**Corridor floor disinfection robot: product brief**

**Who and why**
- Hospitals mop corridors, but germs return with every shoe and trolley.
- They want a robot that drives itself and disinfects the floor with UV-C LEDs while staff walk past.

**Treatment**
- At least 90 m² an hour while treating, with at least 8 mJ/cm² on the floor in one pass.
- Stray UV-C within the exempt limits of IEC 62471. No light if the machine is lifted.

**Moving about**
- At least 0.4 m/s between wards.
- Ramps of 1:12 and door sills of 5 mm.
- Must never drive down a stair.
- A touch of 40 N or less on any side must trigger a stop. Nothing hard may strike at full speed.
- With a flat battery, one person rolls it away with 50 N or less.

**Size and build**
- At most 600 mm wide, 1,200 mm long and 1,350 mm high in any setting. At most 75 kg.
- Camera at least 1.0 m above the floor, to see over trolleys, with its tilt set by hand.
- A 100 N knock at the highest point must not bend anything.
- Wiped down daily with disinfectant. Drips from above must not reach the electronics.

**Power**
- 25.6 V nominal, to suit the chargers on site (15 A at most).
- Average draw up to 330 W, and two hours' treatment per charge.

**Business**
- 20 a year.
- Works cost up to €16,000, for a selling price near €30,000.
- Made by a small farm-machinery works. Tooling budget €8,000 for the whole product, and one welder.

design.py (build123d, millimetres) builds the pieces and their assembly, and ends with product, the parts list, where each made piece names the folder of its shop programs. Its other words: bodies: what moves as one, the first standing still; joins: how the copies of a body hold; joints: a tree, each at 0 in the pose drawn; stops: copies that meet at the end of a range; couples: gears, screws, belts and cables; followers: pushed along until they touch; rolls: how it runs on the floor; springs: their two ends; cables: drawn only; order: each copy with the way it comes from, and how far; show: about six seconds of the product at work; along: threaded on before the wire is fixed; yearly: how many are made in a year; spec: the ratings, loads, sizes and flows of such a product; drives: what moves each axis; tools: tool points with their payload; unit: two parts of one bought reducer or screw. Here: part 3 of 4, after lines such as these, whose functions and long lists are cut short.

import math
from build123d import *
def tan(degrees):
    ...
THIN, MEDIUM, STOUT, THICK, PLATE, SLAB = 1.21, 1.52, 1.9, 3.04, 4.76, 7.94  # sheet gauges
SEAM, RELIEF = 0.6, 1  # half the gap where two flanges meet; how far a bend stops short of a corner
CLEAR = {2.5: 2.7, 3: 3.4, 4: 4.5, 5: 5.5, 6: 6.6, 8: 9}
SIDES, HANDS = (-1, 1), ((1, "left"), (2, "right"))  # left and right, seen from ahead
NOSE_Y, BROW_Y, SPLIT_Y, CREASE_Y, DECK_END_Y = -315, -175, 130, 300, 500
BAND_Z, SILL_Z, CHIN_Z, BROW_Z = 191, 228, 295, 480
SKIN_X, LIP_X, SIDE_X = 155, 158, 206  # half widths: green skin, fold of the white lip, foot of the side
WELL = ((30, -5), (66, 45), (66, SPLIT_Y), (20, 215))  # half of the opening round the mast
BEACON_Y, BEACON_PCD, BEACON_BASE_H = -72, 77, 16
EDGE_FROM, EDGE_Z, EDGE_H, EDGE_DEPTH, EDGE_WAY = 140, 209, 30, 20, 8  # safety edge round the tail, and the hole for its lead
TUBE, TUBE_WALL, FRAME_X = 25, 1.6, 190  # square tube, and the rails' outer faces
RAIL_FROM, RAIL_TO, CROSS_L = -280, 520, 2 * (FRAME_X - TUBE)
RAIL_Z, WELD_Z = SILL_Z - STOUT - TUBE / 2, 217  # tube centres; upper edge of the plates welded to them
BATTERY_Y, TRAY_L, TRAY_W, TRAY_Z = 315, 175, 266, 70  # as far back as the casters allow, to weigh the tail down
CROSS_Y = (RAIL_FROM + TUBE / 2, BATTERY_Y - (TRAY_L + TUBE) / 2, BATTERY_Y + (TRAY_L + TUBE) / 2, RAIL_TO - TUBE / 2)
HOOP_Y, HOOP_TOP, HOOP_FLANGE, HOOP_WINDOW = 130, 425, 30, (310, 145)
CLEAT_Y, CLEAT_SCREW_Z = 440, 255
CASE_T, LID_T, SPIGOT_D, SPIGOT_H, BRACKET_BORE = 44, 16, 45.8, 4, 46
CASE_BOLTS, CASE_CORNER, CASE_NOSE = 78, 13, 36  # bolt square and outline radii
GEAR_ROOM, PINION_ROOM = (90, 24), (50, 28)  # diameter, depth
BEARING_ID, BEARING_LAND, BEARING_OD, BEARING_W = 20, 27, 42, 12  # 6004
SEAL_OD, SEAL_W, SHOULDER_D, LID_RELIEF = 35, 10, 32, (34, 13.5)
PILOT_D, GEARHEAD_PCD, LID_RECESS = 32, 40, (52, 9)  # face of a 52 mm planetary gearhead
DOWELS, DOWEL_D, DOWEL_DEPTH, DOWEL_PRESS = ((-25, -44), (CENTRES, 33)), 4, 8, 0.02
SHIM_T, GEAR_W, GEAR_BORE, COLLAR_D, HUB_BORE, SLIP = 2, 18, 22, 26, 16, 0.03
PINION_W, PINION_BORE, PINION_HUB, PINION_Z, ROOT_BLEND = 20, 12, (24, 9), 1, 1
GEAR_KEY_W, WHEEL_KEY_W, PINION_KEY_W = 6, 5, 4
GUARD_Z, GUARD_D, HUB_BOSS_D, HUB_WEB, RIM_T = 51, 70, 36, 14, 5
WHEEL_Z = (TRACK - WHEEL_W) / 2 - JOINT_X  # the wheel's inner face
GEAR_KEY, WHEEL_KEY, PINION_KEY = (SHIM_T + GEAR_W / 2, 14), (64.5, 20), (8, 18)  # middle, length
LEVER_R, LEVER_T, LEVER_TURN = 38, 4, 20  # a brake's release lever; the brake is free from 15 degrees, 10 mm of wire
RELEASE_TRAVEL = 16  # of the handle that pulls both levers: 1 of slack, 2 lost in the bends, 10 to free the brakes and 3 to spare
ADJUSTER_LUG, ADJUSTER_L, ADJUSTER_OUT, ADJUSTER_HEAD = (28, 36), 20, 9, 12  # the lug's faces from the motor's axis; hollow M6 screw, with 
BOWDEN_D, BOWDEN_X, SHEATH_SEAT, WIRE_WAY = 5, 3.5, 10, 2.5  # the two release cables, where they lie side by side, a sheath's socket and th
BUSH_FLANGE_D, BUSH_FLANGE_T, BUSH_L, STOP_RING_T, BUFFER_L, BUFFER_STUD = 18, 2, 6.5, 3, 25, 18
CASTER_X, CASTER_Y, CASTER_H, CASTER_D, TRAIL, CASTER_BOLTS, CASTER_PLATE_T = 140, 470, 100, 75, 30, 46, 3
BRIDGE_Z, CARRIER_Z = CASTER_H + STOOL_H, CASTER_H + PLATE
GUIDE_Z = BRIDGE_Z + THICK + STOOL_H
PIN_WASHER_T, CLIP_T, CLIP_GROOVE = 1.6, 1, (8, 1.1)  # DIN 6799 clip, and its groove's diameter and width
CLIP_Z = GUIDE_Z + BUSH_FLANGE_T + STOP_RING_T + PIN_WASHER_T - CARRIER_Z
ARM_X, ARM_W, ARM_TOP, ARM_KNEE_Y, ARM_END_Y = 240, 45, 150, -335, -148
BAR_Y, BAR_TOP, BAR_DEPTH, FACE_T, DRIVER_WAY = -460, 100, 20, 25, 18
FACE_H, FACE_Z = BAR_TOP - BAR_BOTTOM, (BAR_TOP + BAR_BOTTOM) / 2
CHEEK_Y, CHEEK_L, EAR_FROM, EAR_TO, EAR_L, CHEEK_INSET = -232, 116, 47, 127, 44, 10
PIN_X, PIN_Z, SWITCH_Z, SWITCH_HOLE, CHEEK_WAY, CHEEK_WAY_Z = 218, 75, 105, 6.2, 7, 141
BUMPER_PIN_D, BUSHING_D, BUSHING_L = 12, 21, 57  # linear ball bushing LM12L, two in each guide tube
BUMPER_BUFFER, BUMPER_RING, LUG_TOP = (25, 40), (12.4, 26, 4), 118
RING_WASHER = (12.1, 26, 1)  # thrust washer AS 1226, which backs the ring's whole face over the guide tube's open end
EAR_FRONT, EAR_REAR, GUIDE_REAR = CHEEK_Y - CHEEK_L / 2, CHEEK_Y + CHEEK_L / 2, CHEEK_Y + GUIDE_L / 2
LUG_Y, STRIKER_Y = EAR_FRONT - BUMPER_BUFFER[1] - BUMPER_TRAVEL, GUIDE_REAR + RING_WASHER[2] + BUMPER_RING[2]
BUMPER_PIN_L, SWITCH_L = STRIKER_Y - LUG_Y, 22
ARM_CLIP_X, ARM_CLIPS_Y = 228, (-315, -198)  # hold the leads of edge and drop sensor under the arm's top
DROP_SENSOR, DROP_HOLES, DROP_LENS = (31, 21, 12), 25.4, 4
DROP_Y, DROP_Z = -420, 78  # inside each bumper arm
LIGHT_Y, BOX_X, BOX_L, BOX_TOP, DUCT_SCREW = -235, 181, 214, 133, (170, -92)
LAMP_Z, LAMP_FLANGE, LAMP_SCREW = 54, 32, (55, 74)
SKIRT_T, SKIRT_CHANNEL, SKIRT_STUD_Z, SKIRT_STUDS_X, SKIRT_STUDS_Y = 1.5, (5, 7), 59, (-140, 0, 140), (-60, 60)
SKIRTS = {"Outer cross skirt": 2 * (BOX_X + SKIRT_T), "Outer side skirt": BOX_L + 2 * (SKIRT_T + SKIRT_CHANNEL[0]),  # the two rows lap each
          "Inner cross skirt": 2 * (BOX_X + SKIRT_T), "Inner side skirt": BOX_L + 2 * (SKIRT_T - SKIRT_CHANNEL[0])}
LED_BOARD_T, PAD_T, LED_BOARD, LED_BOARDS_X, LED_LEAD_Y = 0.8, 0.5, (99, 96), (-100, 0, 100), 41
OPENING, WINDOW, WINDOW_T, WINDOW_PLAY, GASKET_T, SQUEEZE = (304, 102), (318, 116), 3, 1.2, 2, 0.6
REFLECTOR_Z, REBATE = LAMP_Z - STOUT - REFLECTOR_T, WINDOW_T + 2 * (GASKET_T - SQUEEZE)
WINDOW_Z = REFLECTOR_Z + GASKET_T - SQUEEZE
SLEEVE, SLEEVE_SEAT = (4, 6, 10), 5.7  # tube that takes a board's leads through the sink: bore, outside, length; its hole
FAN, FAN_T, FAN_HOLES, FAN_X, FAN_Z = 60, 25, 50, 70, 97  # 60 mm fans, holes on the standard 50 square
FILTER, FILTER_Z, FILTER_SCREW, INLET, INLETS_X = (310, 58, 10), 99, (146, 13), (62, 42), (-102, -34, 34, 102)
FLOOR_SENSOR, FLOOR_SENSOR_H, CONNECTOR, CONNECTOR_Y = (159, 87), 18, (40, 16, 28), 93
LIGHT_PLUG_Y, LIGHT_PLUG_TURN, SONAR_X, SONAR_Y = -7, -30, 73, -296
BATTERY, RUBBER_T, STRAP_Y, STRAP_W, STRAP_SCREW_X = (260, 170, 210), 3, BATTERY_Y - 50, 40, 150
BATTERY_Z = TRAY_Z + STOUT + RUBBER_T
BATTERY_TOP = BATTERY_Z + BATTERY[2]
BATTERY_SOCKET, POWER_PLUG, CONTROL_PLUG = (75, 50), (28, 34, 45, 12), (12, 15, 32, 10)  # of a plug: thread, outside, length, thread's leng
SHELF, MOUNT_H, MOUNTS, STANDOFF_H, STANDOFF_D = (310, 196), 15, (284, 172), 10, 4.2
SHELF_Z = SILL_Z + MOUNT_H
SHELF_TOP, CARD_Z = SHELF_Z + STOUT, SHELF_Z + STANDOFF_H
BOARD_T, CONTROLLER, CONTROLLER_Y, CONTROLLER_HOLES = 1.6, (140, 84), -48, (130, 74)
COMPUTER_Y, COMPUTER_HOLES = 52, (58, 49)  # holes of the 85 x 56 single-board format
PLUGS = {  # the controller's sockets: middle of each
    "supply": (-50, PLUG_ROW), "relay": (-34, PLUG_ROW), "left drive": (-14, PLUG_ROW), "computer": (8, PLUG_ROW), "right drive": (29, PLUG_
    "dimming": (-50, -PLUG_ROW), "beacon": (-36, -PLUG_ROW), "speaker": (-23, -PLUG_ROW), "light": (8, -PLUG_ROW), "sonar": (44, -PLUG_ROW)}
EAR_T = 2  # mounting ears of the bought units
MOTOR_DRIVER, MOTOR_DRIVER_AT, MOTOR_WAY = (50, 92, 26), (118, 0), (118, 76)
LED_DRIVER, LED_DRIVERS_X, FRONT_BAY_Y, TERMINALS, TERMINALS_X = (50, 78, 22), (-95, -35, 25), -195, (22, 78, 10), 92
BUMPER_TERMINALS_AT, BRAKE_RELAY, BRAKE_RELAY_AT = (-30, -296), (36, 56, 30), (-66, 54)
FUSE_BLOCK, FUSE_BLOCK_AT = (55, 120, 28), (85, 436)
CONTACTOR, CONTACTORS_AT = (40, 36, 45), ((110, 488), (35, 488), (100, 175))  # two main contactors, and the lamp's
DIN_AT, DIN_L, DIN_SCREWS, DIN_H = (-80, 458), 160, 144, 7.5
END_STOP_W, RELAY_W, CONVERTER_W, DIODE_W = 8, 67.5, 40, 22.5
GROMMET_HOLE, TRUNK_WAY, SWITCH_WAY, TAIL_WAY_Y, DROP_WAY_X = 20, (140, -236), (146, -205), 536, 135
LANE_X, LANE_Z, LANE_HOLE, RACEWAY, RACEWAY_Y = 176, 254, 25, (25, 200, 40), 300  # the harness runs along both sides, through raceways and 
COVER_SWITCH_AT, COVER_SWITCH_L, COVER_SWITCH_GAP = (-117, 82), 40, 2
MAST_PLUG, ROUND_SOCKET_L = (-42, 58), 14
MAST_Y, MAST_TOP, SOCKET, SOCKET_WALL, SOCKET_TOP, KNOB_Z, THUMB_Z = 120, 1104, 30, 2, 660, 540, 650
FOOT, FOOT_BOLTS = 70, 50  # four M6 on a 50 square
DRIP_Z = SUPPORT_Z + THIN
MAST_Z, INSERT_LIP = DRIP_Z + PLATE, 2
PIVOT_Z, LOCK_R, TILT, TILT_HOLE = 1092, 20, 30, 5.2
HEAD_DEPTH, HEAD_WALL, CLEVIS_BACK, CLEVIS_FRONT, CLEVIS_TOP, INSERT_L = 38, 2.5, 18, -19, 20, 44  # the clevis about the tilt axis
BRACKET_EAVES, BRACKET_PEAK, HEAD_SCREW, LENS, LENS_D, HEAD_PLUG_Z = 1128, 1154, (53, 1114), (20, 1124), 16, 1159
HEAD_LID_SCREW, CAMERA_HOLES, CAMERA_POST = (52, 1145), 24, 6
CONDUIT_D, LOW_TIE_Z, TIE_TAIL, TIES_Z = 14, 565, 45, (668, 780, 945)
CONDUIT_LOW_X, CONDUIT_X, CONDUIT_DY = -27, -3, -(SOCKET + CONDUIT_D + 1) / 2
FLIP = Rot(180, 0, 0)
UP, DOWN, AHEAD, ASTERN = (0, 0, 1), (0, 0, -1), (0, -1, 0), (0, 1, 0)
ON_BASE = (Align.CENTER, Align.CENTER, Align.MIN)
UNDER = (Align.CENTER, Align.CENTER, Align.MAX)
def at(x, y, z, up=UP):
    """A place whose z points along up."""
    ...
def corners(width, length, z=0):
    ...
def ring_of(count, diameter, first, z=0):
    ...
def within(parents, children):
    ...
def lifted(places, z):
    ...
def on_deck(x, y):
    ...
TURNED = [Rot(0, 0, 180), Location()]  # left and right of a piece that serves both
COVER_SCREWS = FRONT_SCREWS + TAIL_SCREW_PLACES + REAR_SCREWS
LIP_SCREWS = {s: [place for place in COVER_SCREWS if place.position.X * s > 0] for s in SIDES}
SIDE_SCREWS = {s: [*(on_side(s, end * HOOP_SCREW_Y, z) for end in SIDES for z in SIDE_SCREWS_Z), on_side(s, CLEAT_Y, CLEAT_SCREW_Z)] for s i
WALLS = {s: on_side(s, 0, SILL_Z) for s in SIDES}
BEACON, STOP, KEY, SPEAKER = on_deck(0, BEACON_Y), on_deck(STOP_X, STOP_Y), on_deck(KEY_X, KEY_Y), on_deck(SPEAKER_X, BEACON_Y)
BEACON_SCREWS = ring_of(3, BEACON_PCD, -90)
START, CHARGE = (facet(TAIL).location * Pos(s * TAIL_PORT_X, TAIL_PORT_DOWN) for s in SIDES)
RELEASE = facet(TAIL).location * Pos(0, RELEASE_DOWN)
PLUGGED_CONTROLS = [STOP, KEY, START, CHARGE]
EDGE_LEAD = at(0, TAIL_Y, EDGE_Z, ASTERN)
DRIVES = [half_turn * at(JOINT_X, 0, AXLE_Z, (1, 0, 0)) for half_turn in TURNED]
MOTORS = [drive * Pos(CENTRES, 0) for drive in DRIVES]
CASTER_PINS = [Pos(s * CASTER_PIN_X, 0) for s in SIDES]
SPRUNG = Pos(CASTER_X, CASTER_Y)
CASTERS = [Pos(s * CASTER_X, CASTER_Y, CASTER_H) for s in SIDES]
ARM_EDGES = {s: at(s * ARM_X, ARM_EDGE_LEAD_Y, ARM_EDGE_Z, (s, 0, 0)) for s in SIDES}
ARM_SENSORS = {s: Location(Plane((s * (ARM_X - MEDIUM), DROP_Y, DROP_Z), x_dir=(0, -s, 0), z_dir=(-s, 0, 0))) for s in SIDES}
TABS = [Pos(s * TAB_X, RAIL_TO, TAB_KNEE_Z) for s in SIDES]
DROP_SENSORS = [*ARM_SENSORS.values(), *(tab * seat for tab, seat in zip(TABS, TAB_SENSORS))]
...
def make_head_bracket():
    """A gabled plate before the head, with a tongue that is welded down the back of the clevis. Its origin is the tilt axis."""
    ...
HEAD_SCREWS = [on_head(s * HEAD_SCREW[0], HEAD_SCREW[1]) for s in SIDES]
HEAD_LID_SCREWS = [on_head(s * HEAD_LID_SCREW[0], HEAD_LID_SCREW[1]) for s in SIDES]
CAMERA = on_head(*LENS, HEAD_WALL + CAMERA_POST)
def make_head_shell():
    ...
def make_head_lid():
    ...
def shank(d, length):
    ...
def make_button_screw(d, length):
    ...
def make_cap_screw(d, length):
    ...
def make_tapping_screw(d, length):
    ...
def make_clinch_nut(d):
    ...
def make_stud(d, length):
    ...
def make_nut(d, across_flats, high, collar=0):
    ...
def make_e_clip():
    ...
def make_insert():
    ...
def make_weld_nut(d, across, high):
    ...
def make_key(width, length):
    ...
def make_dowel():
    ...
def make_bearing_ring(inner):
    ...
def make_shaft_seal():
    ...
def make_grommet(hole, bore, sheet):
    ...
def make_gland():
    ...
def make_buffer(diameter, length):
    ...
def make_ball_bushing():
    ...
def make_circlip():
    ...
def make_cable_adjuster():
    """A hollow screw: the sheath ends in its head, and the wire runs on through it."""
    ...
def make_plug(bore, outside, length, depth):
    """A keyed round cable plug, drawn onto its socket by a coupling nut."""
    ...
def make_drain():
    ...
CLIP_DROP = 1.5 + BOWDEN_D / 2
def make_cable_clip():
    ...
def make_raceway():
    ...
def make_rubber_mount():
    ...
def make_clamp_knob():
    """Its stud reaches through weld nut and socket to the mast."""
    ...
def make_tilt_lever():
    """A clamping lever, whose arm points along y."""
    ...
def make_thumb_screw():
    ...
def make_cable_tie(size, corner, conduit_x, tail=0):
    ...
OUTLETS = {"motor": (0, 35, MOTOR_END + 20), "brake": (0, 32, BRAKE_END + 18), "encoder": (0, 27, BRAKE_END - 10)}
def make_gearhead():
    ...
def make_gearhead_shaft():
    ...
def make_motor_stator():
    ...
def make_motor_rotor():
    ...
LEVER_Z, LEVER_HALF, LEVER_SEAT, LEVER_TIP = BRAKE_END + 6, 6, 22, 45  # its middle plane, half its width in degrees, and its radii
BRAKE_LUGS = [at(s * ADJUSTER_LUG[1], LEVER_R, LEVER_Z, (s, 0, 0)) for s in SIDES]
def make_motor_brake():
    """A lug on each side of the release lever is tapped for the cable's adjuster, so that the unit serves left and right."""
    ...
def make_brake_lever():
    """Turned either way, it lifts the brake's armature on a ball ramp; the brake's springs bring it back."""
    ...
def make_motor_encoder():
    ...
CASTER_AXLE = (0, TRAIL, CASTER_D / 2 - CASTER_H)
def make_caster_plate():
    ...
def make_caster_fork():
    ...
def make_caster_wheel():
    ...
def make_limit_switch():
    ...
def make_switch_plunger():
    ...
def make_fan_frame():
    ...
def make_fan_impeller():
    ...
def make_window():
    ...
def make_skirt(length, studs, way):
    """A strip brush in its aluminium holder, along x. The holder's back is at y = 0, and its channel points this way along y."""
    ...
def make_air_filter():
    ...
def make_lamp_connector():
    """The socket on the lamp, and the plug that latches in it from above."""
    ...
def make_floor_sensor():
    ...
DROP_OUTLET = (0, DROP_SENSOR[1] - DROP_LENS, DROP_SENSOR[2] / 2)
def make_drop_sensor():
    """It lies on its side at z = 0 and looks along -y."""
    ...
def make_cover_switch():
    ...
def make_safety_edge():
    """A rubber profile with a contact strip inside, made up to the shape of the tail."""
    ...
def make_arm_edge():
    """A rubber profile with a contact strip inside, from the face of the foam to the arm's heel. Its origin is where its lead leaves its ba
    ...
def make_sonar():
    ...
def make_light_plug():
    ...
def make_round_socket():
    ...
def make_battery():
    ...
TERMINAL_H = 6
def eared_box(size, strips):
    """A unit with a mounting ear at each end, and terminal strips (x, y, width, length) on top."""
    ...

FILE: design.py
def make_motor_driver():
    with BuildPart() as driver:
        eared_box(MOTOR_DRIVER, [(0, s * 30, 42, 12) for s in SIDES])
        with Locations((0, 0, MOTOR_DRIVER[2])), GridLocations(7, 1, 6, 1):
            Box(2, 38, TERMINAL_H, align=ON_BASE)
    return driver.part


def make_led_driver():
    with BuildPart() as driver:
        eared_box(LED_DRIVER, [(0, s * 27, 40, 12) for s in SIDES])
    return driver.part


def make_brake_relay():
    with BuildPart() as relay:
        eared_box(BRAKE_RELAY, [(0, s * 20, 32, 12) for s in SIDES])
    return relay.part


def make_terminal_block():
    with BuildPart() as block:
        eared_box(TERMINALS, [(0, 0, 12, TERMINALS[1] - 6)])
    return block.part


def make_fuse_block():
    with BuildPart() as block:
        eared_box(FUSE_BLOCK, [(19, 0, 12, 112), *((-15, 24 * k, 12, 12) for k in range(-2, 3)), *((3, 14 * k + 7, 14, 4) for k in range(-4, 4))])
    return block.part


def make_contactor():
    with BuildPart() as contactor:
        eared_box(CONTACTOR, [(8, -10, 10, 10), (8, 10, 10, 10), (-13, 0, 7, 14)])
    return contactor.part


def make_din_rail():  # IEC 60715 top-hat rail 35 x 7.5
    hat = [(17.5, DIN_H - 1), (13.5, DIN_H - 1), (13.5, 0), (-13.5, 0), (-13.5, DIN_H - 1), (-17.5, DIN_H - 1), (-17.5, DIN_H), (-12.5, DIN_H), (-12.5, 1), (12.5, 1), (12.5, DIN_H), (17.5, DIN_H)]
    with BuildPart() as rail:
        extrude(outline(hat, Plane.YZ), amount=DIN_L / 2, both=True)
        holes([Pos(s * DIN_SCREWS / 2, 0) for s in SIDES], CLEAR[4], 2)
    return rail.part


DIN_SHOULDER = 55


def make_din_module(width, reach=48, shoulder=DIN_SHOULDER, top=100):
    half = [(17.5, 0), (17.5, -1), (15.5, -1), (15.5, -4), (reach, -4), (reach, shoulder), (reach - 20, shoulder), (reach - 20, top)]
    with BuildPart() as module:
        extrude(outline(half + [(-y, z) for y, z in half[::-1]], Plane.YZ), amount=width / 2, both=True)
    return module.part


def make_computer():
    with BuildPart() as computer:
        extrude(rounded(85, 56, 3, Pos(10, 0)), amount=BOARD_T)
        holes(corners(*COMPUTER_HOLES), CLEAR[2.5], 2 * BOARD_T)
        for x, y, size in ((44, -19, (17, 14, 15)), (44, -1, (17, 14, 15)), (43, 18, (20, 16, 15)), (0, 24.5, (50, 5, 8)), (-2, 2, (24, 24, 12)), (-20, -24, (9, 7, 3))):  # ports, header, cooler, supply
            with Locations((x, y, BOARD_T)):
                Box(*size, align=ON_BASE)
    return computer.part


def make_camera():
    with BuildPart() as camera:
        extrude(rounded(30, 30, 2), amount=BOARD_T)
        turn([(0, 0), (LENS_D / 2, 0), (LENS_D / 2, -15), (5.5, -15), (5, -14), (0, -14.5)])
        Box(10, 6, BOARD_T + 4, align=ON_BASE)
        holes(corners(CAMERA_HOLES, CAMERA_HOLES), 2.4, 2 * BOARD_T)
    return camera.part


def make_radio():
    with BuildPart() as radio:
        extrude(rounded(36, 22, 2), amount=4)
    return radio.part


CONTROL_L, STOP_TRAVEL, KEY_TURN = 40, 4, 90


def panel_control(bezel, socket=True):
    """The barrel of a 22 mm control, with an M12 socket at its back so that its cover can be unplugged."""
    turn([*shank(22, CONTROL_L), (bezel / 2, 0), (bezel / 2, 2), (bezel / 2 - 1, 3), (0, 3)])
    if socket:
        Cylinder(CONTROL_PLUG[0] / 2, CONTROL_L + CONTROL_PLUG[3], align=UNDER)


def make_stop_switch():
    with BuildPart() as switch:
        panel_control(29)
        turn([(0, -4 - STOP_TRAVEL), (8, -4 - STOP_TRAVEL), (8, -2), (7, -2), (7, 3), (0, 3)], Mode.SUBTRACT)
    return switch.part


def make_stop_cap():
    with BuildPart() as cap:
        with BuildSketch(Plane.XZ):
            with BuildLine():
                Polyline((0, 18), (0, -4), (7.95, -4), (7.95, -2), (6.95, -2), (6.95, 3 + STOP_TRAVEL), (20, 3 + STOP_TRAVEL), (20, 13))
                RadiusArc((20, 13), (17, 16.5), -4)
                RadiusArc((17, 16.5), (0, 18), -100)
            make_face()
        revolve(axis=Axis.Z)
    return cap.part


def stop_lug(reach, start, end, angle, mode):
    revolve(outline([(0, start), (reach, start), (reach, end), (0, end)], Plane.XZ), Axis.Z, angle, mode=mode)


def make_key_switch():
    with BuildPart() as switch:
        panel_control(26)
        Hole(6.05, 22)
        stop_lug(8.1, -20.1, -14.9, KEY_TURN + 20, Mode.SUBTRACT)
    return switch.part


def make_switch_key():
    with BuildPart() as key:
        turn([(0, -22), (6, -22), (6, 3), (0, 3)])
        stop_lug(8, -20, -15, 20, Mode.ADD)
        extrude(outline([(-5, 2), (5, 2), (17, 10), (8, 32), (-18, 22)], Plane.XZ, 3), amount=2.5, both=True)
        holes([at(2, 0, 23, AHEAD)], 4, 3)
    return key.part


def make_start_button():
    with BuildPart() as button:
        panel_control(29)
        Cylinder(10, 6, align=ON_BASE)
    return button.part


def make_charging_socket():
    with BuildPart() as socket:
        panel_control(29)
        turn([(7.5, -12), (9.5, -12), (9.5, 3), (7.5, 3)], Mode.SUBTRACT)
        holes(ring_of(3, 8, 90, 3), 2.6, 16)  # the contacts lie deep in these holes
    return socket.part


RELEASE_COLLAR = -4 - RELEASE_TRAVEL


def make_release_body():
    with BuildPart() as body:
        panel_control(29, socket=False)
        turn([(0, RELEASE_COLLAR), (8, RELEASE_COLLAR), (8, -2), (5, -2), (5, 3), (0, 3)], Mode.SUBTRACT)
        seats = [Pos(s * BOWDEN_X, 0, -CONTROL_L) for s in SIDES]
        holes(seats, BOWDEN_D + 0.3, SHEATH_SEAT)
        holes(seats, WIRE_WAY, CONTROL_L + RELEASE_COLLAR)
    return body.part


def make_release_handle():
    """Pulled out, it latches with both brakes open; its button lets it go back."""
    with BuildPart() as handle:
        turn([(0, RELEASE_COLLAR), (7.95, RELEASE_COLLAR), (7.95, RELEASE_COLLAR + 2), (4.95, RELEASE_COLLAR + 2), (4.95, 43), (0, 43)])
        grip = extrude(rounded(70, 16, 7, Pos(0, 0, 26)), amount=14)
        fillet(grip.edges().filter_by(Plane.XY), 3)
    return handle.part


BEACON_D, BEACON_H, BEACON_LUG_T = 66, 85, 5


def make_beacon_base():
    with BuildPart() as base:
        turn([(0, 0), (41, 0), (41, 6), (36, BEACON_BASE_H), (14, BEACON_BASE_H), (8, 55), (0, 55)])
        with Locations(*BEACON_SCREWS):
            Box(16, 18, BEACON_BASE_H, align=ON_BASE, mode=Mode.SUBTRACT)
    return base.part


def make_beacon_lens():
    r = BEACON_D / 2
    with BuildPart() as lens:
        with Locations((0, 0, BEACON_BASE_H)):
            Cylinder(r, BEACON_H - BEACON_BASE_H, align=ON_BASE)
        fillet(lens.edges().group_by(Axis.Z)[-1], 14)
        offset(amount=-2, openings=lens.faces().sort_by(Axis.Z)[0])
        for place in BEACON_SCREWS:
            extrude(rounded(14, 17, 2, place * Pos(-0.5, 0)), amount=BEACON_LUG_T)
            with Locations(place * Pos(-6, 0)):
                Box(2.6, 12, BEACON_BASE_H + 4, align=ON_BASE)
        holes(BEACON_SCREWS, CLEAR[4], BEACON_LUG_T)
    return lens.part


def make_speaker():
    with BuildPart() as speaker:
        turn([(0, -8), (12, -8), (31, -1), (31, 0), (35, 0), (35, -3), (16, -11), (16, -20), (0, -20)])
    return speaker.part


# ---------------------------------------------------------------- assembly

def copies(shape, places):
    return [place * shape for place in places]


def behind(places, thickness):
    """The places of nuts, on the far side of a sheet."""
    return [place * Pos(0, 0, -thickness) * FLIP for place in places]


def in_arms(y):
    """Left and right plates across the bumper arms, each filling y to y + THICK."""
    return [Location(Plane((s * PIN_X, y + (s > 0) * THICK, PIN_Z), x_dir=(s, 0, 0), z_dir=(0, -s, 0))) for s in SIDES]


def on_pins(y, up=ASTERN, z=PIN_Z):
    return [at(s * PIN_X, y, z, up) for s in SIDES]


BEARINGS = within(DRIVES, [Pos(0, 0, -BEARING_W), Pos(0, 0, GEAR_ROOM[1])])
WHEELS = lifted(DRIVES, WHEEL_Z)
SPRUNG_PINS = within([SPRUNG], CASTER_PINS)
SWITCHES = on_pins(EAR_REAR - THICK, z=SWITCH_Z)
BUFFERS = on_pins(EAR_FRONT, AHEAD, SWITCH_Z) + behind([SPRUNG], -BRIDGE_Z)
BUSHINGS = on_pins(CHEEK_Y, AHEAD) + on_pins(CHEEK_Y)
ARM_CLIPS = [Pos(s * ARM_CLIP_X, y, ARM_TOP - MEDIUM) for s in SIDES for y in ARM_CLIPS_Y]
DROP_SCREWS = within(DROP_SENSORS, lifted(DROP_FIXINGS, DROP_SENSOR[2]))
DROP_NUTS = behind(DROP_SCREWS[:4], DROP_SENSOR[2] + MEDIUM) + behind(DROP_SCREWS[4:], DROP_SENSOR[2] + STOUT)
ADJUSTER_SEATS = [motor * lug for motor, lug in zip(MOTORS, BRAKE_LUGS)]  # the lug toward the tail
CROSS_SKIRTS = [LIGHT * half_turn * Pos(0, BOX_L / 2 + SKIRT_T) for half_turn in TURNED]  # the two rows stand back to back
SIDE_SKIRTS = [LIGHT * Rot(0, 0, -90 * s) * Pos(0, BOX_X + SKIRT_T) for s in SIDES]
BATTERY_PLUG = Pos(0, BATTERY_Y, BATTERY_TOP) * Pos(*BATTERY_SOCKET)
BOWDEN_LANE_X, BOWDEN_Z = abs((MOTORS[1] * Pos(0, 0, LEVER_Z)).position.X), TRAY_Z - CLIP_DROP
HOOP_NUTS = within(TURNED, behind(HOOP_SIDE_THREADS, THICK))
CLEAT_NUTS = behind([SIDE_SCREWS[s][-1] for s in SIDES], THIN + STOUT)
MAST = Pos(0, MAST_Y, MAST_Z)
ROUND_SOCKETS = [Pos(*MAST_PLUG, DRIP_Z), HEAD * on_head(0, HEAD_PLUG_Z) * FLIP]
RADIO = HEAD * on_head(-22, 1128, HEAD_WALL)
COVER_SWITCH_FACE = Pos(*COVER_SWITCH_AT, deck_point(COVER_SWITCH_AT[1])[1] - THIN - COVER_SWITCH_GAP)

if __name__ == "__main__":
    screw_m4x8, screw_m6x12, clinch_m4, clinch_m5 = make_button_screw(4, 8), make_button_screw(6, 12), make_clinch_nut(4), make_clinch_nut(5)
    lock_nut_m6 = make_nut(6, 10, 5.2, 1.8)
    assembly = Compound(children=[
        *copies(make_rail(), [at(s * (FRAME_X - TUBE / 2), RAIL_FROM, RAIL_Z, ASTERN) for s in SIDES]),  # Rail
        *copies(make_cross_tube(), [at(-CROSS_L / 2, y, RAIL_Z, (1, 0, 0)) for y in CROSS_Y]),  # Cross tube
        *copies(make_drive_bracket(), lifted(DRIVES, CASE_T)),  # Drive bracket
        *copies(make_cheek(), [Pos(0, CHEEK_Y) * half_turn * Pos(FRAME_X, 0) for half_turn in TURNED]),  # Cheek
        *copies(make_guide_tube(), on_pins(CHEEK_Y)),  # Guide tube
        *copies(make_sensor_tab(), TABS),  # Sensor tab
        *copies(make_hanger_plate(), [Pos(-FRAME_X, CHEEK_Y, BOX_TOP + THICK) * Rot(0, 180, 0), Pos(FRAME_X, CHEEK_Y, BOX_TOP)]),  # Hanger plate
        Pos(0, CASTER_Y, BRIDGE_Z) * make_caster_bridge(),  # Caster bridge-1
        *copies(make_caster_stool(), [CASTERS[0], SPRUNG * Pos(0, 0, GUIDE_Z) * FLIP]),  # Caster stool
        Pos(0, BATTERY_Y, TRAY_Z) * make_battery_tray(),  # Battery tray-1
        Location() * make_pan(),  # Pan-1
        *copies(clinch_m4, behind(PAN_THREADS, STOUT)),  # Pan nut
        *copies(make_cleat(), [Pos(0, CLEAT_Y) * half_turn for half_turn in TURNED]),  # Cleat
        *copies(clinch_m4, CLEAT_NUTS),  # Cleat nut
        Location() * make_safety_edge(),  # Safety edge-1

        *copies(make_gear_case(), DRIVES),  # Gear case
        *copies(make_case_lid(), DRIVES),  # Case lid
        *copies(make_dowel(), within(DRIVES, [Pos(*p, -DOWEL_DEPTH) for p in DOWELS])),  # Dowel
        *copies(make_cap_screw(5, 25), behind(within(DRIVES, corners(CASE_BOLTS, CASE_BOLTS)), LID_T)),  # Lid screw
        *copies(make_button_screw(8, 20), within(DRIVES, corners(CASE_BOLTS, CASE_BOLTS, CASE_T + PLATE))),  # Case bolt
        *copies(make_bearing_ring(inner=True), BEARINGS),  # Bearing inner ring
        *copies(make_bearing_ring(inner=False), BEARINGS),  # Bearing outer ring
        *copies(make_shaft_seal(), lifted(DRIVES, CASE_T + SPIGOT_H - SEAL_W)),  # Shaft seal
        *copies(make_axle(), DRIVES),  # Axle
        *copies(make_gear(), lifted(DRIVES, SHIM_T)),  # Gear
        *copies(make_ring(BEARING_ID + 0.1, COLLAR_D, SHIM_T), DRIVES),  # Spacer ring
        *copies(make_key(GEAR_KEY_W, GEAR_KEY[1]), within(DRIVES, [AXLE_KEYS[0][0]])),  # Gear key
        *copies(make_key(WHEEL_KEY_W, WHEEL_KEY[1]), within(DRIVES, [AXLE_KEYS[1][0]])),  # Wheel key
        *copies(make_hair_guard(), lifted(DRIVES, GUARD_Z)),  # Hair guard
        *copies(make_hub(), WHEELS),  # Hub
        *copies(make_tyre(), WHEELS),  # Tyre
        *copies(make_ring(6.6, 22, 2), lifted(WHEELS, HUB_WEB)),  # Wheel washer
        *copies(make_button_screw(6, 16), lifted(WHEELS, HUB_WEB + 2)),  # Wheel bolt
        *copies(make_gearhead(), MOTORS),  # Gearhead
        *copies(make_gearhead_shaft(), MOTORS),  # Gearhead shaft
        *copies(make_motor_stator(), MOTORS),  # Motor stator
        *copies(make_motor_rotor(), MOTORS),  # Motor rotor
        *copies(make_motor_brake(), MOTORS),  # Motor brake
        *copies(make_brake_lever(), MOTORS),  # Brake lever
        *copies(make_motor_encoder(), MOTORS),  # Motor encoder
        *copies(make_cable_adjuster(), lifted(ADJUSTER_SEATS, ADJUSTER_OUT)),  # Cable adjuster
        *copies(make_nut(6, 10, 3), ADJUSTER_SEATS),  # Adjuster nut
        *copies(make_cap_screw(5, 16), within(MOTORS, ring_of(4, GEARHEAD_PCD, 45, -LID_RECESS[1]))),  # Gearhead screw
        *copies(make_key(PINION_KEY_W, PINION_KEY[1]), within(MOTORS, [PINION_KEY_SEAT])),  # Pinion key
        *copies(make_pinion(), lifted(MOTORS, PINION_Z)),  # Pinion
        *copies(make_ring(5.3, 15, 1.2), lifted(MOTORS, PINION_Z + PINION_W)),  # Pinion washer
        *copies(make_button_screw(5, 12), lifted(MOTORS, PINION_Z + PINION_W + 1.2)),  # Pinion screw

        *copies(make_caster_plate(), CASTERS),  # Caster plate
        *copies(make_caster_fork(), CASTERS),  # Caster fork
        *copies(make_caster_wheel(), within(CASTERS, [at(*CASTER_AXLE, (1, 0, 0))])),  # Caster wheel
        *copies(make_button_screw(6, 16), behind(within(CASTERS, corners(CASTER_BOLTS, CASTER_BOLTS)), CASTER_PLATE_T)),  # Caster screw
        *copies(lock_nut_m6, [caster * place for caster, t in zip(CASTERS, (THICK, PLATE)) for place in corners(CASTER_BOLTS, CASTER_BOLTS, t)]),  # Caster nut
        CASTERS[1] * make_caster_carrier(),  # Caster carrier-1
        *copies(make_caster_pin(), lifted(SPRUNG_PINS, CARRIER_Z)),  # Caster pin
        *copies(make_caster_spring(), lifted(SPRUNG_PINS, CARRIER_Z)),  # Caster spring
        *copies(make_ring(10.5, 18, PIN_WASHER_T), lifted(SPRUNG_PINS, CARRIER_Z + CLIP_Z - PIN_WASHER_T)),  # Pin washer
        *copies(make_e_clip(), within(SPRUNG_PINS, [Pos(0, 0, CARRIER_Z + CLIP_Z) * Rot(0, 0, 90)])),  # Pin clip
        *copies(screw_m6x12, behind(lifted(SPRUNG_PINS, CARRIER_Z), PLATE)),  # Caster pin screw
        *copies(make_bush(), behind(SPRUNG_PINS, -BRIDGE_Z) + lifted(SPRUNG_PINS, GUIDE_Z)),  # Bush
        *copies(make_stop_ring(), lifted(SPRUNG_PINS, GUIDE_Z + BUSH_FLANGE_T)),  # Stop ring
        BUFFERS[2] * make_buffer(20, BUFFER_L),  # Buffer-1
        *copies(make_buffer(*BUMPER_BUFFER), BUFFERS[:2]),  # Bumper buffer
        *copies(lock_nut_m6, behind(BUFFERS, THICK)),  # Buffer nut

        Location() * make_left_bumper_arm(),  # Left bumper arm-1
        Location() * make_right_bumper_arm(),  # Right bumper arm-1
        Location() * make_bumper_bar(),  # Bumper bar-1
        at(0, BAR_Y, FACE_Z, AHEAD) * make_bumper_face(),  # Bumper face-1
        *copies(make_bumper_lug(), in_arms(LUG_Y - THICK)),  # Bumper lug
        *copies(make_bumper_pin(), on_pins(LUG_Y)),  # Bumper pin
        *copies(make_bumper_spring(), on_pins(LUG_Y)),  # Bumper spring
        *copies(make_ball_bushing(), BUSHINGS),  # Ball bushing
        *copies(make_circlip(), lifted(BUSHINGS, BUSHING_L)),  # Circlip
        *copies(make_ring(*RING_WASHER), on_pins(GUIDE_REAR)),  # Ring washer
        *copies(make_bumper_ring(), on_pins(GUIDE_REAR + RING_WASHER[2])),  # Bumper ring
        *copies(make_striker_plate(), in_arms(STRIKER_Y)),  # Striker plate
        *copies(screw_m6x12, on_pins(LUG_Y - THICK, AHEAD) + on_pins(STRIKER_Y + THICK)),  # Bumper pin screw
        *copies(make_limit_switch(), SWITCHES),  # Limit switch
        *copies(make_switch_plunger(), SWITCHES),  # Switch plunger
        *copies(make_nut(6, 10, 3), lifted(SWITCHES, THICK)),  # Switch nut
        *copies(make_arm_edge(), ARM_EDGES.values()),  # Arm edge
        *copies(make_drop_sensor(), DROP_SENSORS),  # Drop sensor
        *copies(make_button_screw(3, 16), DROP_SCREWS),  # Drop sensor screw
        *copies(make_clinch_nut(3), DROP_NUTS),  # Drop sensor nut

        LIGHT * make_light_box(),  # Light box-1
        LIGHT * make_lamp_plate(),  # Lamp plate-1
        LIGHT * make_air_duct(),  # Air duct-1
        LIGHT * Pos(0, 0, LAMP_Z) * make_heat_sink(),  # Heat sink-1
        *copies(make_thermal_pad(), [LIGHT * Pos(x, 0, LAMP_Z - PAD_T) for x in LED_BOARDS_X]),  # Thermal pad
        *copies(make_led_board(), [LIGHT * Pos(x, 0, LAMP_Z - PAD_T) * FLIP for x in LED_BOARDS_X]),  # LED board
        *copies(make_button_screw(3, 6), behind(within([LIGHT * Pos(0, 0, LAMP_Z)], LED_SCREWS), PAD_T + LED_BOARD_T)),  # LED board screw
        *copies(screw_m4x8, behind(within([LIGHT * Pos(0, 0, LAMP_Z)], SINK_SCREWS), STOUT)),  # Sink screw
        LIGHT * Pos(0, 0, REFLECTOR_Z) * make_reflector(),  # Reflector-1
        LIGHT * Pos(0, 0, WINDOW_Z) * make_window(),  # Window-1
        *copies(make_window_gasket(), [LIGHT * Pos(0, 0, WINDOW_Z + z) for z in (WINDOW_T, -GASKET_T)]),  # Window gasket
        LIGHT * Pos(0, 0, REFLECTOR_Z - STOUT) * make_window_retainer(),  # Window retainer-1
        *copies(make_button_screw(3, 20), behind(within([LIGHT * Pos(0, 0, REFLECTOR_Z)], RETAINER_SCREWS), STOUT)),  # Window screw
        *copies(make_clinch_nut(3), within([LIGHT], WINDOW_NUTS)),  # Window nut
        *copies(make_floor_sensor(), within([LIGHT], FLOOR_SENSORS)),  # Floor sensor
        *copies(make_nut(8, 13, 4), behind(within([LIGHT], FLOOR_SENSORS), STOUT) + [COVER_SWITCH, *behind([COVER_SWITCH], STOUT)]),  # Sensor nut
        LIGHT * Pos(0, CONNECTOR_Y, LAMP_Z) * make_lamp_connector(),  # Lamp connector-1

        *copies(screw_m4x8, within([LIGHT], LAMP_SCREWS)),  # Lamp screw
        *copies(clinch_m4, within([LIGHT], LAMP_NUTS)),  # Lamp nut
        LIGHT * FILTER_SEAT * make_air_filter(),  # Air filter-1
        *copies(make_button_screw(4, 16), lifted(within([LIGHT], FILTER_SCREWS), FILTER[2])),  # Filter screw
        *copies(clinch_m4, behind(within([LIGHT], FILTER_SCREWS), MEDIUM)),  # Filter nut
        *copies(make_fan_frame(), within([LIGHT], FANS)),  # Fan frame
        *copies(make_fan_impeller(), within([LIGHT], FANS)),  # Fan impeller
        *copies(make_tapping_screw(4.8, 13), within([LIGHT], within(FANS, corners(FAN_HOLES, FAN_HOLES, MEDIUM)))),  # Fan screw
        LIGHT * LIGHT_PLUG * make_light_plug(),  # Light plug-1
        *copies(make_nut(16, 19, 4), [*behind([LIGHT * LIGHT_PLUG], MEDIUM), Pos(*TRUNK_WAY, SILL_Z)]),  # Lock nut
        Pos(*TRUNK_WAY, SILL_Z - STOUT) * FLIP * make_gland(),  # Cable gland-1
        *copies(make_screw_plate(), [LIGHT * screw * half_turn for screw, half_turn in zip(DUCT_SCREWS, TURNED)]),  # Screw plate
        *copies(make_cap_screw(5, 8), lifted(within([LIGHT], DUCT_SCREWS), THIN)),  # Duct screw
        *copies(clinch_m5, behind(within([LIGHT], DUCT_SCREWS), 2 * MEDIUM)),  # Duct nut
        *copies(make_button_screw(5, 10), lifted(within([LIGHT], HANGERS), THICK)),  # Hanger screw
        *copies(clinch_m5, behind(within([LIGHT], HANGERS), MEDIUM)),  # Hanger nut
        *copies(make_skirt(SKIRTS["Outer cross skirt"], SKIRT_STUDS_X, 1), CROSS_SKIRTS),  # Outer cross skirt
        *copies(make_skirt(SKIRTS["Outer side skirt"], SKIRT_STUDS_Y, 1), SIDE_SKIRTS),  # Outer side skirt
        *copies(make_skirt(SKIRTS["Inner cross skirt"], SKIRT_STUDS_X, -1), CROSS_SKIRTS),  # Inner cross skirt
        *copies(make_skirt(SKIRTS["Inner side skirt"], SKIRT_STUDS_Y, -1), SIDE_SKIRTS),  # Inner side skirt
        *copies(make_stud(4, 8), within([LIGHT], SKIRT_STUDS)),  # Skirt stud
        *copies(make_nut(4, 7, 3.2), lifted(within([LIGHT], SKIRT_STUDS), MEDIUM + 2 * SKIRT_T)),  # Skirt nut
        Pos(SONAR_X, SONAR_Y, SILL_Z - STOUT) * make_sonar(),  # Ultrasonic sensor-1
        *copies(make_button_screw(3, 8), SONAR_SCREWS),  # Sensor screw

        *copies(make_battery_pad(), [Pos(0, BATTERY_Y + s * 50, TRAY_Z + STOUT) for s in SIDES]),  # Battery pad
        Pos(0, STRAP_Y, BATTERY_TOP) * make_strap_pad(),  # Strap pad-1
        Pos(0, BATTERY_Y, BATTERY_Z) * make_battery(),  # Battery-1
        BATTERY_PLUG * make_plug(*POWER_PLUG),  # Battery plug-1
        Location() * make_battery_strap(),  # Battery strap-1
        *copies(screw_m4x8, STRAP_SCREWS),  # Strap screw
        *copies(make_grommet(GROMMET_HOLE, 15, STOUT), lifted(PAN_WAYS, SILL_Z) + lifted(MOTOR_WAYS, SHELF_TOP)),  # Grommet
        *copies(make_grommet(CHEEK_WAY, 5, THICK), [at(s * (FRAME_X + THICK), CHEEK_Y, CHEEK_WAY_Z, (s, 0, 0)) for s in SIDES]),  # Cheek grommet
        *copies(make_grommet(LANE_HOLE, 20, THICK), within(TURNED, LANE_WAYS)),  # Hoop grommet
        *copies(make_raceway(), [Pos(s * LANE_X, RACEWAY_Y, SILL_Z) for s in SIDES]),  # Raceway
        *copies(make_cable_clip(), within([Pos(0, BATTERY_Y)], corners(2 * BOWDEN_LANE_X, TRAY_L - 40, TRAY_Z)) + ARM_CLIPS),  # Cable clip
        *copies(make_ring(*SLEEVE), within([LIGHT * Pos(0, 0, LAMP_Z)], LED_LEADS)),  # Lead sleeve
        *copies(make_rubber_mount(), corners(*MOUNTS, SILL_Z)),  # Rubber mount
        Pos(0, 0, SHELF_Z) * make_electronics_plate(),  # Electronics plate-1
        *copies(screw_m4x8, corners(*MOUNTS, SHELF_TOP)),  # Plate screw
        *copies(make_ring(3, STANDOFF_D, STANDOFF_H), lifted(CONTROLLER_POSTS, SHELF_Z)),  # Controller standoff
        *copies(make_ring(2.5, STANDOFF_D, STANDOFF_H), lifted(COMPUTER_POSTS, SHELF_Z)),  # Computer standoff
        Pos(0, CONTROLLER_Y, CARD_Z) * make_controller_board(),  # Controller board-1
        Pos(0, COMPUTER_Y, CARD_Z) * make_computer(),  # Computer-1
        *copies(make_button_screw(3, 6), lifted(CONTROLLER_POSTS, CARD_Z + BOARD_T)),  # Controller screw
        *copies(make_button_screw(2.5, 6), lifted(COMPUTER_POSTS, CARD_Z + BOARD_T)),  # Computer screw
        *copies(make_motor_driver(), MOTOR_DRIVERS),  # Motor driver
        BRAKE_RELAY_SEAT * make_brake_relay(),  # Brake relay-1
        *copies(screw_m4x8, SHELF_UNIT_SCREWS),  # Driver screw
        *copies(clinch_m4, behind(SHELF_UNIT_SCREWS, EAR_T + STOUT)),  # Driver nut
        *copies(make_led_driver(), LED_DRIVERS),  # LED driver
        *copies(make_terminal_block(), [TERMINAL_BLOCK, BUMPER_TERMINALS]),  # Terminal block
        FUSES * make_fuse_block(),  # Fuse block-1
        *copies(make_contactor(), CONTACTORS),  # Contactor
        Pos(*DIN_AT, SILL_Z) * make_din_rail(),  # DIN rail-1
        RELAY * make_din_module(RELAY_W),  # Safety relay-1
        CONVERTER * make_din_module(CONVERTER_W),  # Converter-1
        DIODE * make_din_module(DIODE_W),  # Charging diode-1
        *copies(make_din_module(END_STOP_W, 25, 25, 35), [LEFT_END_STOP, RIGHT_END_STOP]),  # End stop
        *copies(screw_m4x8, PAN_UNIT_SCREWS),  # Unit screw

        *copies(make_hoop(), TURNED),  # Hoop
        *copies(clinch_m4, HOOP_NUTS),  # Hoop nut
        *copies(clinch_m5, within(TURNED, behind(HOOP_TOP_THREADS, THICK))),  # Support nut
        *copies(screw_m4x8, FOOT_SCREWS),  # Hoop screw
        Location() * make_switch_bracket(),  # Switch bracket-1
        *copies(screw_m4x8, lifted(SWITCH_BRACKET_SCREWS, STOUT)),  # Bracket screw
        *copies(clinch_m4, behind(SWITCH_BRACKET_SCREWS, THICK)),  # Bracket nut
        COVER_SWITCH_FACE * make_cover_switch(),  # Cover switch-1
        Location() * make_mast_support(),  # Mast support-1
        Location() * make_drip_tray(),  # Drip tray-1
        DRAIN * make_drain(),  # Drain-1
        *copies(make_button_screw(5, 16), SUPPORT_SCREWS),  # Support screw
        *copies(make_round_socket(), ROUND_SOCKETS),  # Round socket
        *copies(make_ring(12, 16, 3), behind(ROUND_SOCKETS[:1], THIN + SLAB) + behind(ROUND_SOCKETS[1:], HEAD_WALL) + behind([DRAIN], THIN)),  # Socket nut

        WALLS[-1] * make_left_side(),  # Left side-1
        WALLS[1] * make_right_side(),  # Right side-1
        *copies(clinch_m4, behind(LIP_SCREWS[-1] + LIP_SCREWS[1], 2 * THIN)),  # Lip nut
        *copies(screw_m4x8, SIDE_SCREWS[-1] + SIDE_SCREWS[1]),  # Side screw
        Location() * make_front_cover(),  # Front cover-1
        Location() * make_rear_deck(),  # Rear deck-1
        *copies(make_deck_seal(), [on_deck(s * (SKIN_X + WELL[1][0]) / 2, SPLIT_Y + SEAM / 2) for s in SIDES]),  # Deck seal
        Location() * make_tail_panel(),  # Tail panel-1
        *copies(screw_m4x8, COVER_SCREWS),  # Cover screw
        BEACON * make_beacon_base(),  # Beacon base-1
        BEACON * make_beacon_lens(),  # Beacon lens-1
        *copies(make_button_screw(4, 10), lifted(within([BEACON], BEACON_SCREWS), BEACON_LUG_T)),  # Beacon screw
        *copies(clinch_m4, behind(within([BEACON], BEACON_SCREWS), THIN)),  # Beacon nut
        STOP * make_stop_switch(),  # Stop switch-1
        STOP * make_stop_cap(),  # Stop cap-1
        KEY * make_key_switch(),  # Key switch-1
        KEY * make_switch_key(),  # Key-1
        START * make_start_button(),  # Start button-1
        CHARGE * make_charging_socket(),  # Charging socket-1
        RELEASE * make_release_body(),  # Release body-1
        RELEASE * make_release_handle(),  # Release handle-1
        *copies(make_nut(22, 25, 4), behind([*PLUGGED_CONTROLS, RELEASE], THIN)),  # Panel nut
        *copies(make_plug(*CONTROL_PLUG), behind(PLUGGED_CONTROLS, CONTROL_L)),  # Control plug
        SPEAKER * Pos(0, 0, -THIN) * make_speaker(),  # Speaker-1

        Pos(0, MAST_Y, DRIP_Z) * make_mast_foot(),  # Mast foot-1
        *copies(make_cap_screw(6, 12), within([MAST], corners(FOOT_BOLTS, FOOT_BOLTS))),  # Foot bolt
        MAST * make_mast_socket(),  # Mast socket-1
        *copies(make_mast_gusset(), [MAST * half_turn * at(SOCKET / 2, THICK / 2, 0, AHEAD) for half_turn in TURNED]),  # Mast gusset
        MAST * KNOB * make_weld_nut(8, 14, 6.5),  # Knob nut-1
        MAST * THUMB * make_weld_nut(5, 9, 4.2),  # Thumb nut-1
        MAST * KNOB * make_clamp_knob(),  # Clamp knob-1
        MAST * THUMB * make_thumb_screw(),  # Thumb screw-1
        MAST * make_mast(),  # Mast-1
        Pos(0, MAST_Y, MAST_TOP) * make_mast_insert(),  # Mast insert-1
        Pos(0, MAST_Y, PIVOT_Z) * make_head_clevis(),  # Head clevis-1
        Pos(0, MAST_Y, PIVOT_Z) * make_head_bracket(),  # Head bracket-1
        at(TUBE / 2 + STOUT, MAST_Y, PIVOT_Z, (1, 0, 0)) * make_tilt_plate(),  # Tilt plate-1
        at(TUBE / 2 + STOUT + THICK, MAST_Y, PIVOT_Z - LOCK_R, (1, 0, 0)) * make_weld_nut(5, 9, 4.2),  # Lever nut-1
        at(-TUBE / 2 - STOUT, MAST_Y, PIVOT_Z, (-1, 0, 0)) * make_button_screw(5, 40),  # Tilt bolt-1
        at(-TUBE / 2 - STOUT, MAST_Y, PIVOT_Z - LOCK_R, (-1, 0, 0)) * make_tilt_lever(),  # Tilt lever-1
        at(TUBE / 2 + STOUT + THICK, MAST_Y, PIVOT_Z, (1, 0, 0)) * make_nut(5, 8, 4.7, 1.5),  # Tilt nut-1
        HEAD * make_head_shell(),  # Head shell-1
        HEAD * Pos(0, 0, HEAD_DEPTH) * make_head_lid(),  # Head lid-1
        *copies(make_insert(), behind(within([HEAD], HEAD_SCREWS), 0)),  # Head insert
        *copies(screw_m4x8, behind(within([HEAD], HEAD_SCREWS), STOUT)),  # Head screw
        *copies(make_tapping_screw(2.9, 9.5), lifted(within([HEAD], HEAD_LID_SCREWS), HEAD_DEPTH + HEAD_WALL)),  # Head lid screw
        HEAD * CAMERA * make_camera(),  # Camera-1
        *copies(make_tapping_screw(2.2, 6.5), within([HEAD * CAMERA], corners(CAMERA_HOLES, CAMERA_HOLES, BOARD_T))),  # Camera screw
        RADIO * make_radio(),  # Radio-1
        Pos(0, MAST_Y, LOW_TIE_Z) * make_cable_tie(SOCKET, 2 * SOCKET_WALL, CONDUIT_LOW_X, TIE_TAIL),  # Socket tie-1
        *copies(make_cable_tie(TUBE, 2 * TUBE_WALL, CONDUIT_X), [Pos(0, MAST_Y, z) for z in TIES_Z]),  # Mast tie
    ])


# ---------------------------------------------------------------- cables

def spot(place, x=0, y=0, z=0):
    return (place * Pos(x, y, z)).position


def cable(d, colour, points, body="frame", bend=3.6):
    """A cable along straight runs between the points, with each corner rounded to so many diameters."""
    points = [Vector(p) for p in points]
    ways = [(b - a).normalized() for a, b in zip(points, points[1:])]
    through = [(points[0], ways[0])]
    for corner, before, after in zip(points[1:], ways, ways[1:]):
        setback = bend * d * tan(before.get_angle(after) / 2)
        through += [(corner - before * setback, before), (corner + after * setback, after)]
    through.append((points[-1], ways[-1]))
    return {"d": d, "finish": f"{colour} plastic", "through": [[body, list(p), list(way)] for p, way in through]}


def twin(colour, points):
    """Both leads of a switch, coil, lamp or fan, side by side."""
    return [cable(1.6, shade, [Vector(p) + Vector(0.85, 0.85, 0) * s for p in points]) for s, shade in zip(SIDES, (colour, "black"))]


def over(start, end, z):
    """From one terminal to height z, across, and on to the other terminal."""
    return [start, Vector(start.X, start.Y, z), Vector(end.X, end.Y, z), end]


LANES = [Pos(), *ring_of(7, 12.6, 90), Pos(8.5, 9)]  # where each cable lies in a side's bundle; the last ends before the rear hoop


def along_side(side, k, start, high, leave_y, far, end):
    """From a terminal over height high into a side's bundle, ahead to leave_y, and over height far to the other terminal."""
    x, z = side * (LANE_X - LANES[k].position.X), LANE_Z + LANES[k].position.Y
    return over(start, Vector(x, start.Y, z), high) + over(Vector(x, leave_y, z), end, far)


def terminal(place, size, x, y):
    return spot(place, x, y, size[2] + TERMINAL_H)


def fused_way(k):
    return terminal(FUSES, FUSE_BLOCK, 19, 14 * k - 49)


def fuse_stud(k):
    return terminal(FUSES, FUSE_BLOCK, -15, 24 * k - 48)


def din_terminal(module, x, y):
    return spot(module, x, y, DIN_SHOULDER)


def plug(name):
    return spot(Pos(0, CONTROLLER_Y, CARD_Z + BOARD_T), *PLUGS[name])


def from_panel(place, depth=CONTROL_L + CONTROL_PLUG[2]):
    """Out of the back of a control, far enough to bend."""
    return [spot(place, z=-depth), spot(place, z=-depth - 20)]


def slack(knee, across, low, high):
    """A loop that hangs under a cover, so that the cover can be lifted and its plugs pulled."""
    return over(knee, knee + Vector(across), low)[1:3] + [Vector(knee.X + across[0], knee.Y + across[1], high)]


def hanging(place, across, low, high, end, **depth):
    """From a control through its loop to above the end."""
    out = from_panel(place, **depth)
    return [*out, *slack(out[1], across, low, high), Vector(end.X, end.Y, high), end]


def contact(k, way):
    """A contactor's terminals: 1 in, -1 out, 0 its coil and mirror contact."""
    return terminal(CONTACTORS[k], CONTACTOR, 8 if way else -13, 10 * way)


def relay_terminal(end, k):
    """The relay with its expansion module has two rows of nine terminal groups at its front end (-1) and at its rear (1)."""
    return din_terminal(RELAY, 7 * (k % 9) - 28, end * (43 - 9 * (k // 9)))


def brake_terminal(side, k):
    """The brake relay has a strip for each brake: 0 from the driver, 1 to the brake; 2 on the left strip is for its coils and mirror contact."""
    return terminal(BRAKE_RELAY_SEAT, BRAKE_RELAY, 11 * k - 11, side * 20)


def bumper_terminal(k):
    return terminal(BUMPER_TERMINALS, TERMINALS, 0, 10 * k)


def up_to_control(place, side, k, start, high, leave_y, across):
    """Along a side, and through a loop up to a control in the deck."""
    out = from_panel(place)
    loop = slack(out[1], across, 335, 390)[::-1]
    return along_side(side, k, start, high, leave_y, 390, loop[0])[:-2] + loop + out[::-1]


def power_cables():
    poles = [spot(BATTERY_PLUG, 4 * s, 0, POWER_PLUG[2]) for s in SIDES]
    led_in, led_out = ([terminal(driver, LED_DRIVER, x, 27) for driver in LED_DRIVERS] for x in (16, 6))
    return [
        cable(6, "black", over(poles[0], fuse_stud(3) + Vector(2.5, 0, 0), 355)),
        cable(6, "red", over(poles[1], fuse_stud(4), 355)),
        cable(6, "red", over(fuse_stud(2), contact(0, 1), 306)),
        cable(6, "red", over(contact(0, -1), contact(1, 1), 304)),
        cable(6, "red", over(contact(1, -1), fuse_stud(1), 304)),
        cable(3.6, "red", hanging(CHARGE * Pos(-2, -1.5), (-40, 40, 0), 364, 400, din_terminal(DIODE, 0, 43))),  # charging: plus and minus are single cores of 2.5 mm2
        cable(3.6, "red", over(din_terminal(DIODE, 0, -43), fuse_stud(0), 310)),
        cable(3.6, "black", hanging(CHARGE * Pos(2, -1.5), (0, 65, 0), 364, 400, fuse_stud(3) - Vector(3, 0, 0))),
        cable(4, "red", over(fused_way(0), din_terminal(CONVERTER, 12, -43), 316)),
        *(cable(5, "red", along_side(1, k, fused_way(4 + k), 318 - 6 * k, 30 + 20 * k, 318 - 8 * k, terminal(driver, MOTOR_DRIVER, 10, -30))) for k, driver in enumerate(MOTOR_DRIVERS)),
        cable(5, "red", along_side(1, 2, fused_way(6), 306, 180, 302, contact(2, 1))),
        cable(5, "red", along_side(1, 3, contact(2, -1), 310, -152, 300, led_in[2])),
        *(cable(5, "red", over(one, other, 278)) for one, other in zip(led_out[1:], led_in)),
        cable(4, "yellow", along_side(-1, 0, din_terminal(CONVERTER, -12, -43), 342, 10, 310, plug("supply"))),
        cable(4, "yellow", along_side(-1, 4, din_terminal(CONVERTER, -12, -34), 342, 55, 314, spot(Pos(0, COMPUTER_Y, CARD_Z), -20, -24, BOARD_T + 3))),
        cable(4, "red", up_to_control(KEY, -1, 8, din_terminal(CONVERTER, 0, -34), 348, 175, (-40, 15, 0))),
    ]


def bumper_cables():
    """Each side's switch, edge and drop sensor go to the bumper's terminal block. The last two ride on the arm, and leave its end in a loop that gives the whole stroke."""
    cables = []
    for s, switch in zip(SIDES, SWITCHES):
        way = Vector(s * SWITCH_WAY[0], SWITCH_WAY[1], CHEEK_WAY_Z)
        under = [(s * (FRAME_X - 20), CHEEK_Y, CHEEK_WAY_Z), (s * PIN_X, CHEEK_Y, CHEEK_WAY_Z), (s * PIN_X, CHEEK_Y, SWITCH_Z), spot(switch, z=-SWITCH_L)]
        cables += twin("yellow", over(bumper_terminal(3 * s), way, 258) + under)
        edge, sensor = spot(ARM_EDGES[s], z=-MEDIUM - 1), spot(ARM_SENSORS[s], *DROP_OUTLET)
        high, lug = ARM_TOP - MEDIUM - CLIP_DROP, (LUG_Y - THICK / 2, LUG_TOP + 3.5)
        starts = ([edge, (s * (PIN_X + 4), edge.Y, edge.Z), (s * (PIN_X + 4), DROP_Y - 12, edge.Z + 8), (s * (PIN_X + 4), DROP_Y - 12, BAR_TOP + 6)],
                  [sensor, (sensor.X, sensor.Y, BAR_TOP + 11)])
        for k, (apart, colour, start) in enumerate(zip(SIDES, ("yellow", "grey"), starts)):
            x, y = s * (ARM_CLIP_X + 1.2 * apart), STRIKER_Y - 9 + 1.2 * apart
            on_arm = cable(2.2, colour, [*start, (x, *lug), (x, ARM_KNEE_Y, high), (x, y, high), (s * (FRAME_X - 5), y, high)], "bumper")
            hole = Vector(way.X - s * 2.5, way.Y + 4.5 * apart, high + 14)
            loop = [(s * 120, y + 40, high + 4), (s * (85 - 1.5 * apart), y + 40, high + 8), (s * (85 - 1.5 * apart), hole.Y + 6, hole.Z)]
            on_frame = cable(2.2, colour, loop + over(hole, bumper_terminal(s * (2 - k)), 264 + 5 * k))
            cables.append({**on_arm, "through": on_arm["through"] + on_frame["through"]})
    return cables + [cable(6, "yellow", along_side(-1, 2, relay_terminal(-1, 7), 317, -240, 305, bumper_terminal(0)))]


def rear_sensor_cables():
    cables = []
    for s, sensor, k in zip(SIDES, DROP_SENSORS[2:], (3, 4)):
        x, y, z = DROP_OUTLET
        way, end = Vector(s * DROP_WAY_X, TAIL_WAY_Y, SILL_Z + 16), relay_terminal(1, k)
        low = Vector(end.X, TAIL_WAY_Y - 16, way.Z)
        across = [Vector(CONTACTORS_AT[0][0], low.Y, low.Z)] * (s > 0)
        cables.append(cable(2.2, "grey", [spot(sensor, x, y, z), spot(sensor, x, y + 12, z), way - Vector(0, 0, 30), way, *across, *over(low, end, 301)]))
    return cables


def safety_cables():
    edge = [(0, TAIL_WAY_Y + 5, SILL_Z + 12), (0, TAIL_WAY_Y + 5, EDGE_Z), spot(EDGE_LEAD, z=-STOUT - 1)]
    release, switch = from_panel(RELEASE * Pos(0, -7), CONTROL_L), relay_terminal(1, 2)
    return [
        *bumper_cables(), *rear_sensor_cables(),
        cable(4, "yellow", up_to_control(STOP, -1, 5, relay_terminal(-1, 2), 308, -25, (-35, 20, 0))),
        cable(3, "yellow", along_side(-1, 6, relay_terminal(-1, 3), 323, -150, 322, terminal(TERMINAL_BLOCK, TERMINALS, 0, 19))),
        cable(3, "yellow", along_side(-1, 1, relay_terminal(-1, 4), 329, COVER_SWITCH_AT[1], 400, spot(COVER_SWITCH_FACE, z=-COVER_SWITCH_L))),
        cable(4, "grey", along_side(-1, 7, relay_terminal(-1, 5), 335, 32, 320, plug("relay"))),
        cable(3, "yellow", hanging(START, (-35, 25, 0), 350, 385, relay_terminal(1, 0))),
        cable(2.5, "yellow", over(relay_terminal(1, 5), Vector(-15, TAIL_WAY_Y - 5, 270), 307) + edge),
        *twin("yellow", release + over(release[1], switch, 400)[1:]),
        cable(2.5, "yellow", hanging(CHARGE * Pos(0, 2.5), (-50, 25, 0), 369, 392, relay_terminal(1, 6))),
        *twin("red", over(din_terminal(CONVERTER, -6, 43), relay_terminal(1, 8), 302)),
        *(cable(3, "blue", over(relay_terminal(1, 16 + k), contact(k, 0), 332 - 8 * k)) for k in (0, 1)),
        cable(3, "blue", along_side(1, 4, relay_terminal(-1, 17), 354, 192, 296, contact(2, 0))),
        cable(4, "blue", along_side(-1, 3, relay_terminal(-1, 11), 312, 68, 304, brake_terminal(-1, 2))),
    ]

def release_cables():
    """Two Bowden cables run from the handle down behind the tail panel, and ahead under the battery tray. Each sheath ends in its adjuster, and its wire goes on to the brake's lever."""
    cables = []
    for (_, hand), motor, seat, s in zip(HANDS, MOTORS, ADJUSTER_SEATS, SIDES):
        x, lever = -s * BOWDEN_X, spot(motor, 0, LEVER_R, LEVER_Z) + Vector(0, LEVER_R * tan(LEVER_HALF), 0)
        knee, rear, front = spot(RELEASE, x, 0, -CONTROL_L - 50), BATTERY_Y + TRAY_L / 2 + 20, BATTERY_Y - TRAY_L / 2 - 10
        sheath = cable(BOWDEN_D, "black", [spot(RELEASE, x, 0, SHEATH_SEAT - CONTROL_L), knee, (x, knee.Y, 385), (x, TAIL_WAY_Y - 2, 265), (x, TAIL_WAY_Y - 2, BOWDEN_Z), (lever.X, rear, BOWDEN_Z),
                                           (lever.X, front, BOWDEN_Z), (lever.X, HOOP_Y + 10, lever.Z), spot(seat, z=ADJUSTER_OUT + ADJUSTER_HEAD - SHEATH_SEAT)], bend=7)
        wire = [["release", list(spot(RELEASE, x, 0, RELEASE_COLLAR)), sheath["through"][0][2]], *sheath["through"], [f"{hand} brake lever", list(lever), list(AHEAD)]]
        cables += [sheath, {"d": 1.5, "finish": "stainless steel", "through": wire}]
    return cables


def drive_cables():
    cables = []
    for s, motor, driver, way, name in zip(SIDES, MOTORS, MOTOR_DRIVERS, MOTOR_WAYS, ("left drive", "right drive")):
        phases, brake, encoder = (terminal(driver, MOTOR_DRIVER, x, 30) for x in (-13, 0, 13))
        leads = (("motor", 5, "black", (-4, -1), phases, 298), ("brake", 3, "orange", (0.5, 4.5), brake_terminal(s, 1), 303), ("encoder", 4, "grey", (4, -1.5), encoder, 298))
        for k, (outlet, d, colour, offset, end, high) in enumerate(leads):
            start, hole = spot(motor, *OUTLETS[outlet]), spot(way, *offset)
            cables.append(cable(d, colour, over(start, hole, 150 + 14 * k)[:3] + over(hole, end, high)[1:]))
        cables.append(cable(3, "orange", over(brake, brake_terminal(s, 0), 308)))
        cables.append(cable(4, "grey", over(plug(name), terminal(driver, MOTOR_DRIVER, -12, -30), 294)))
    return cables
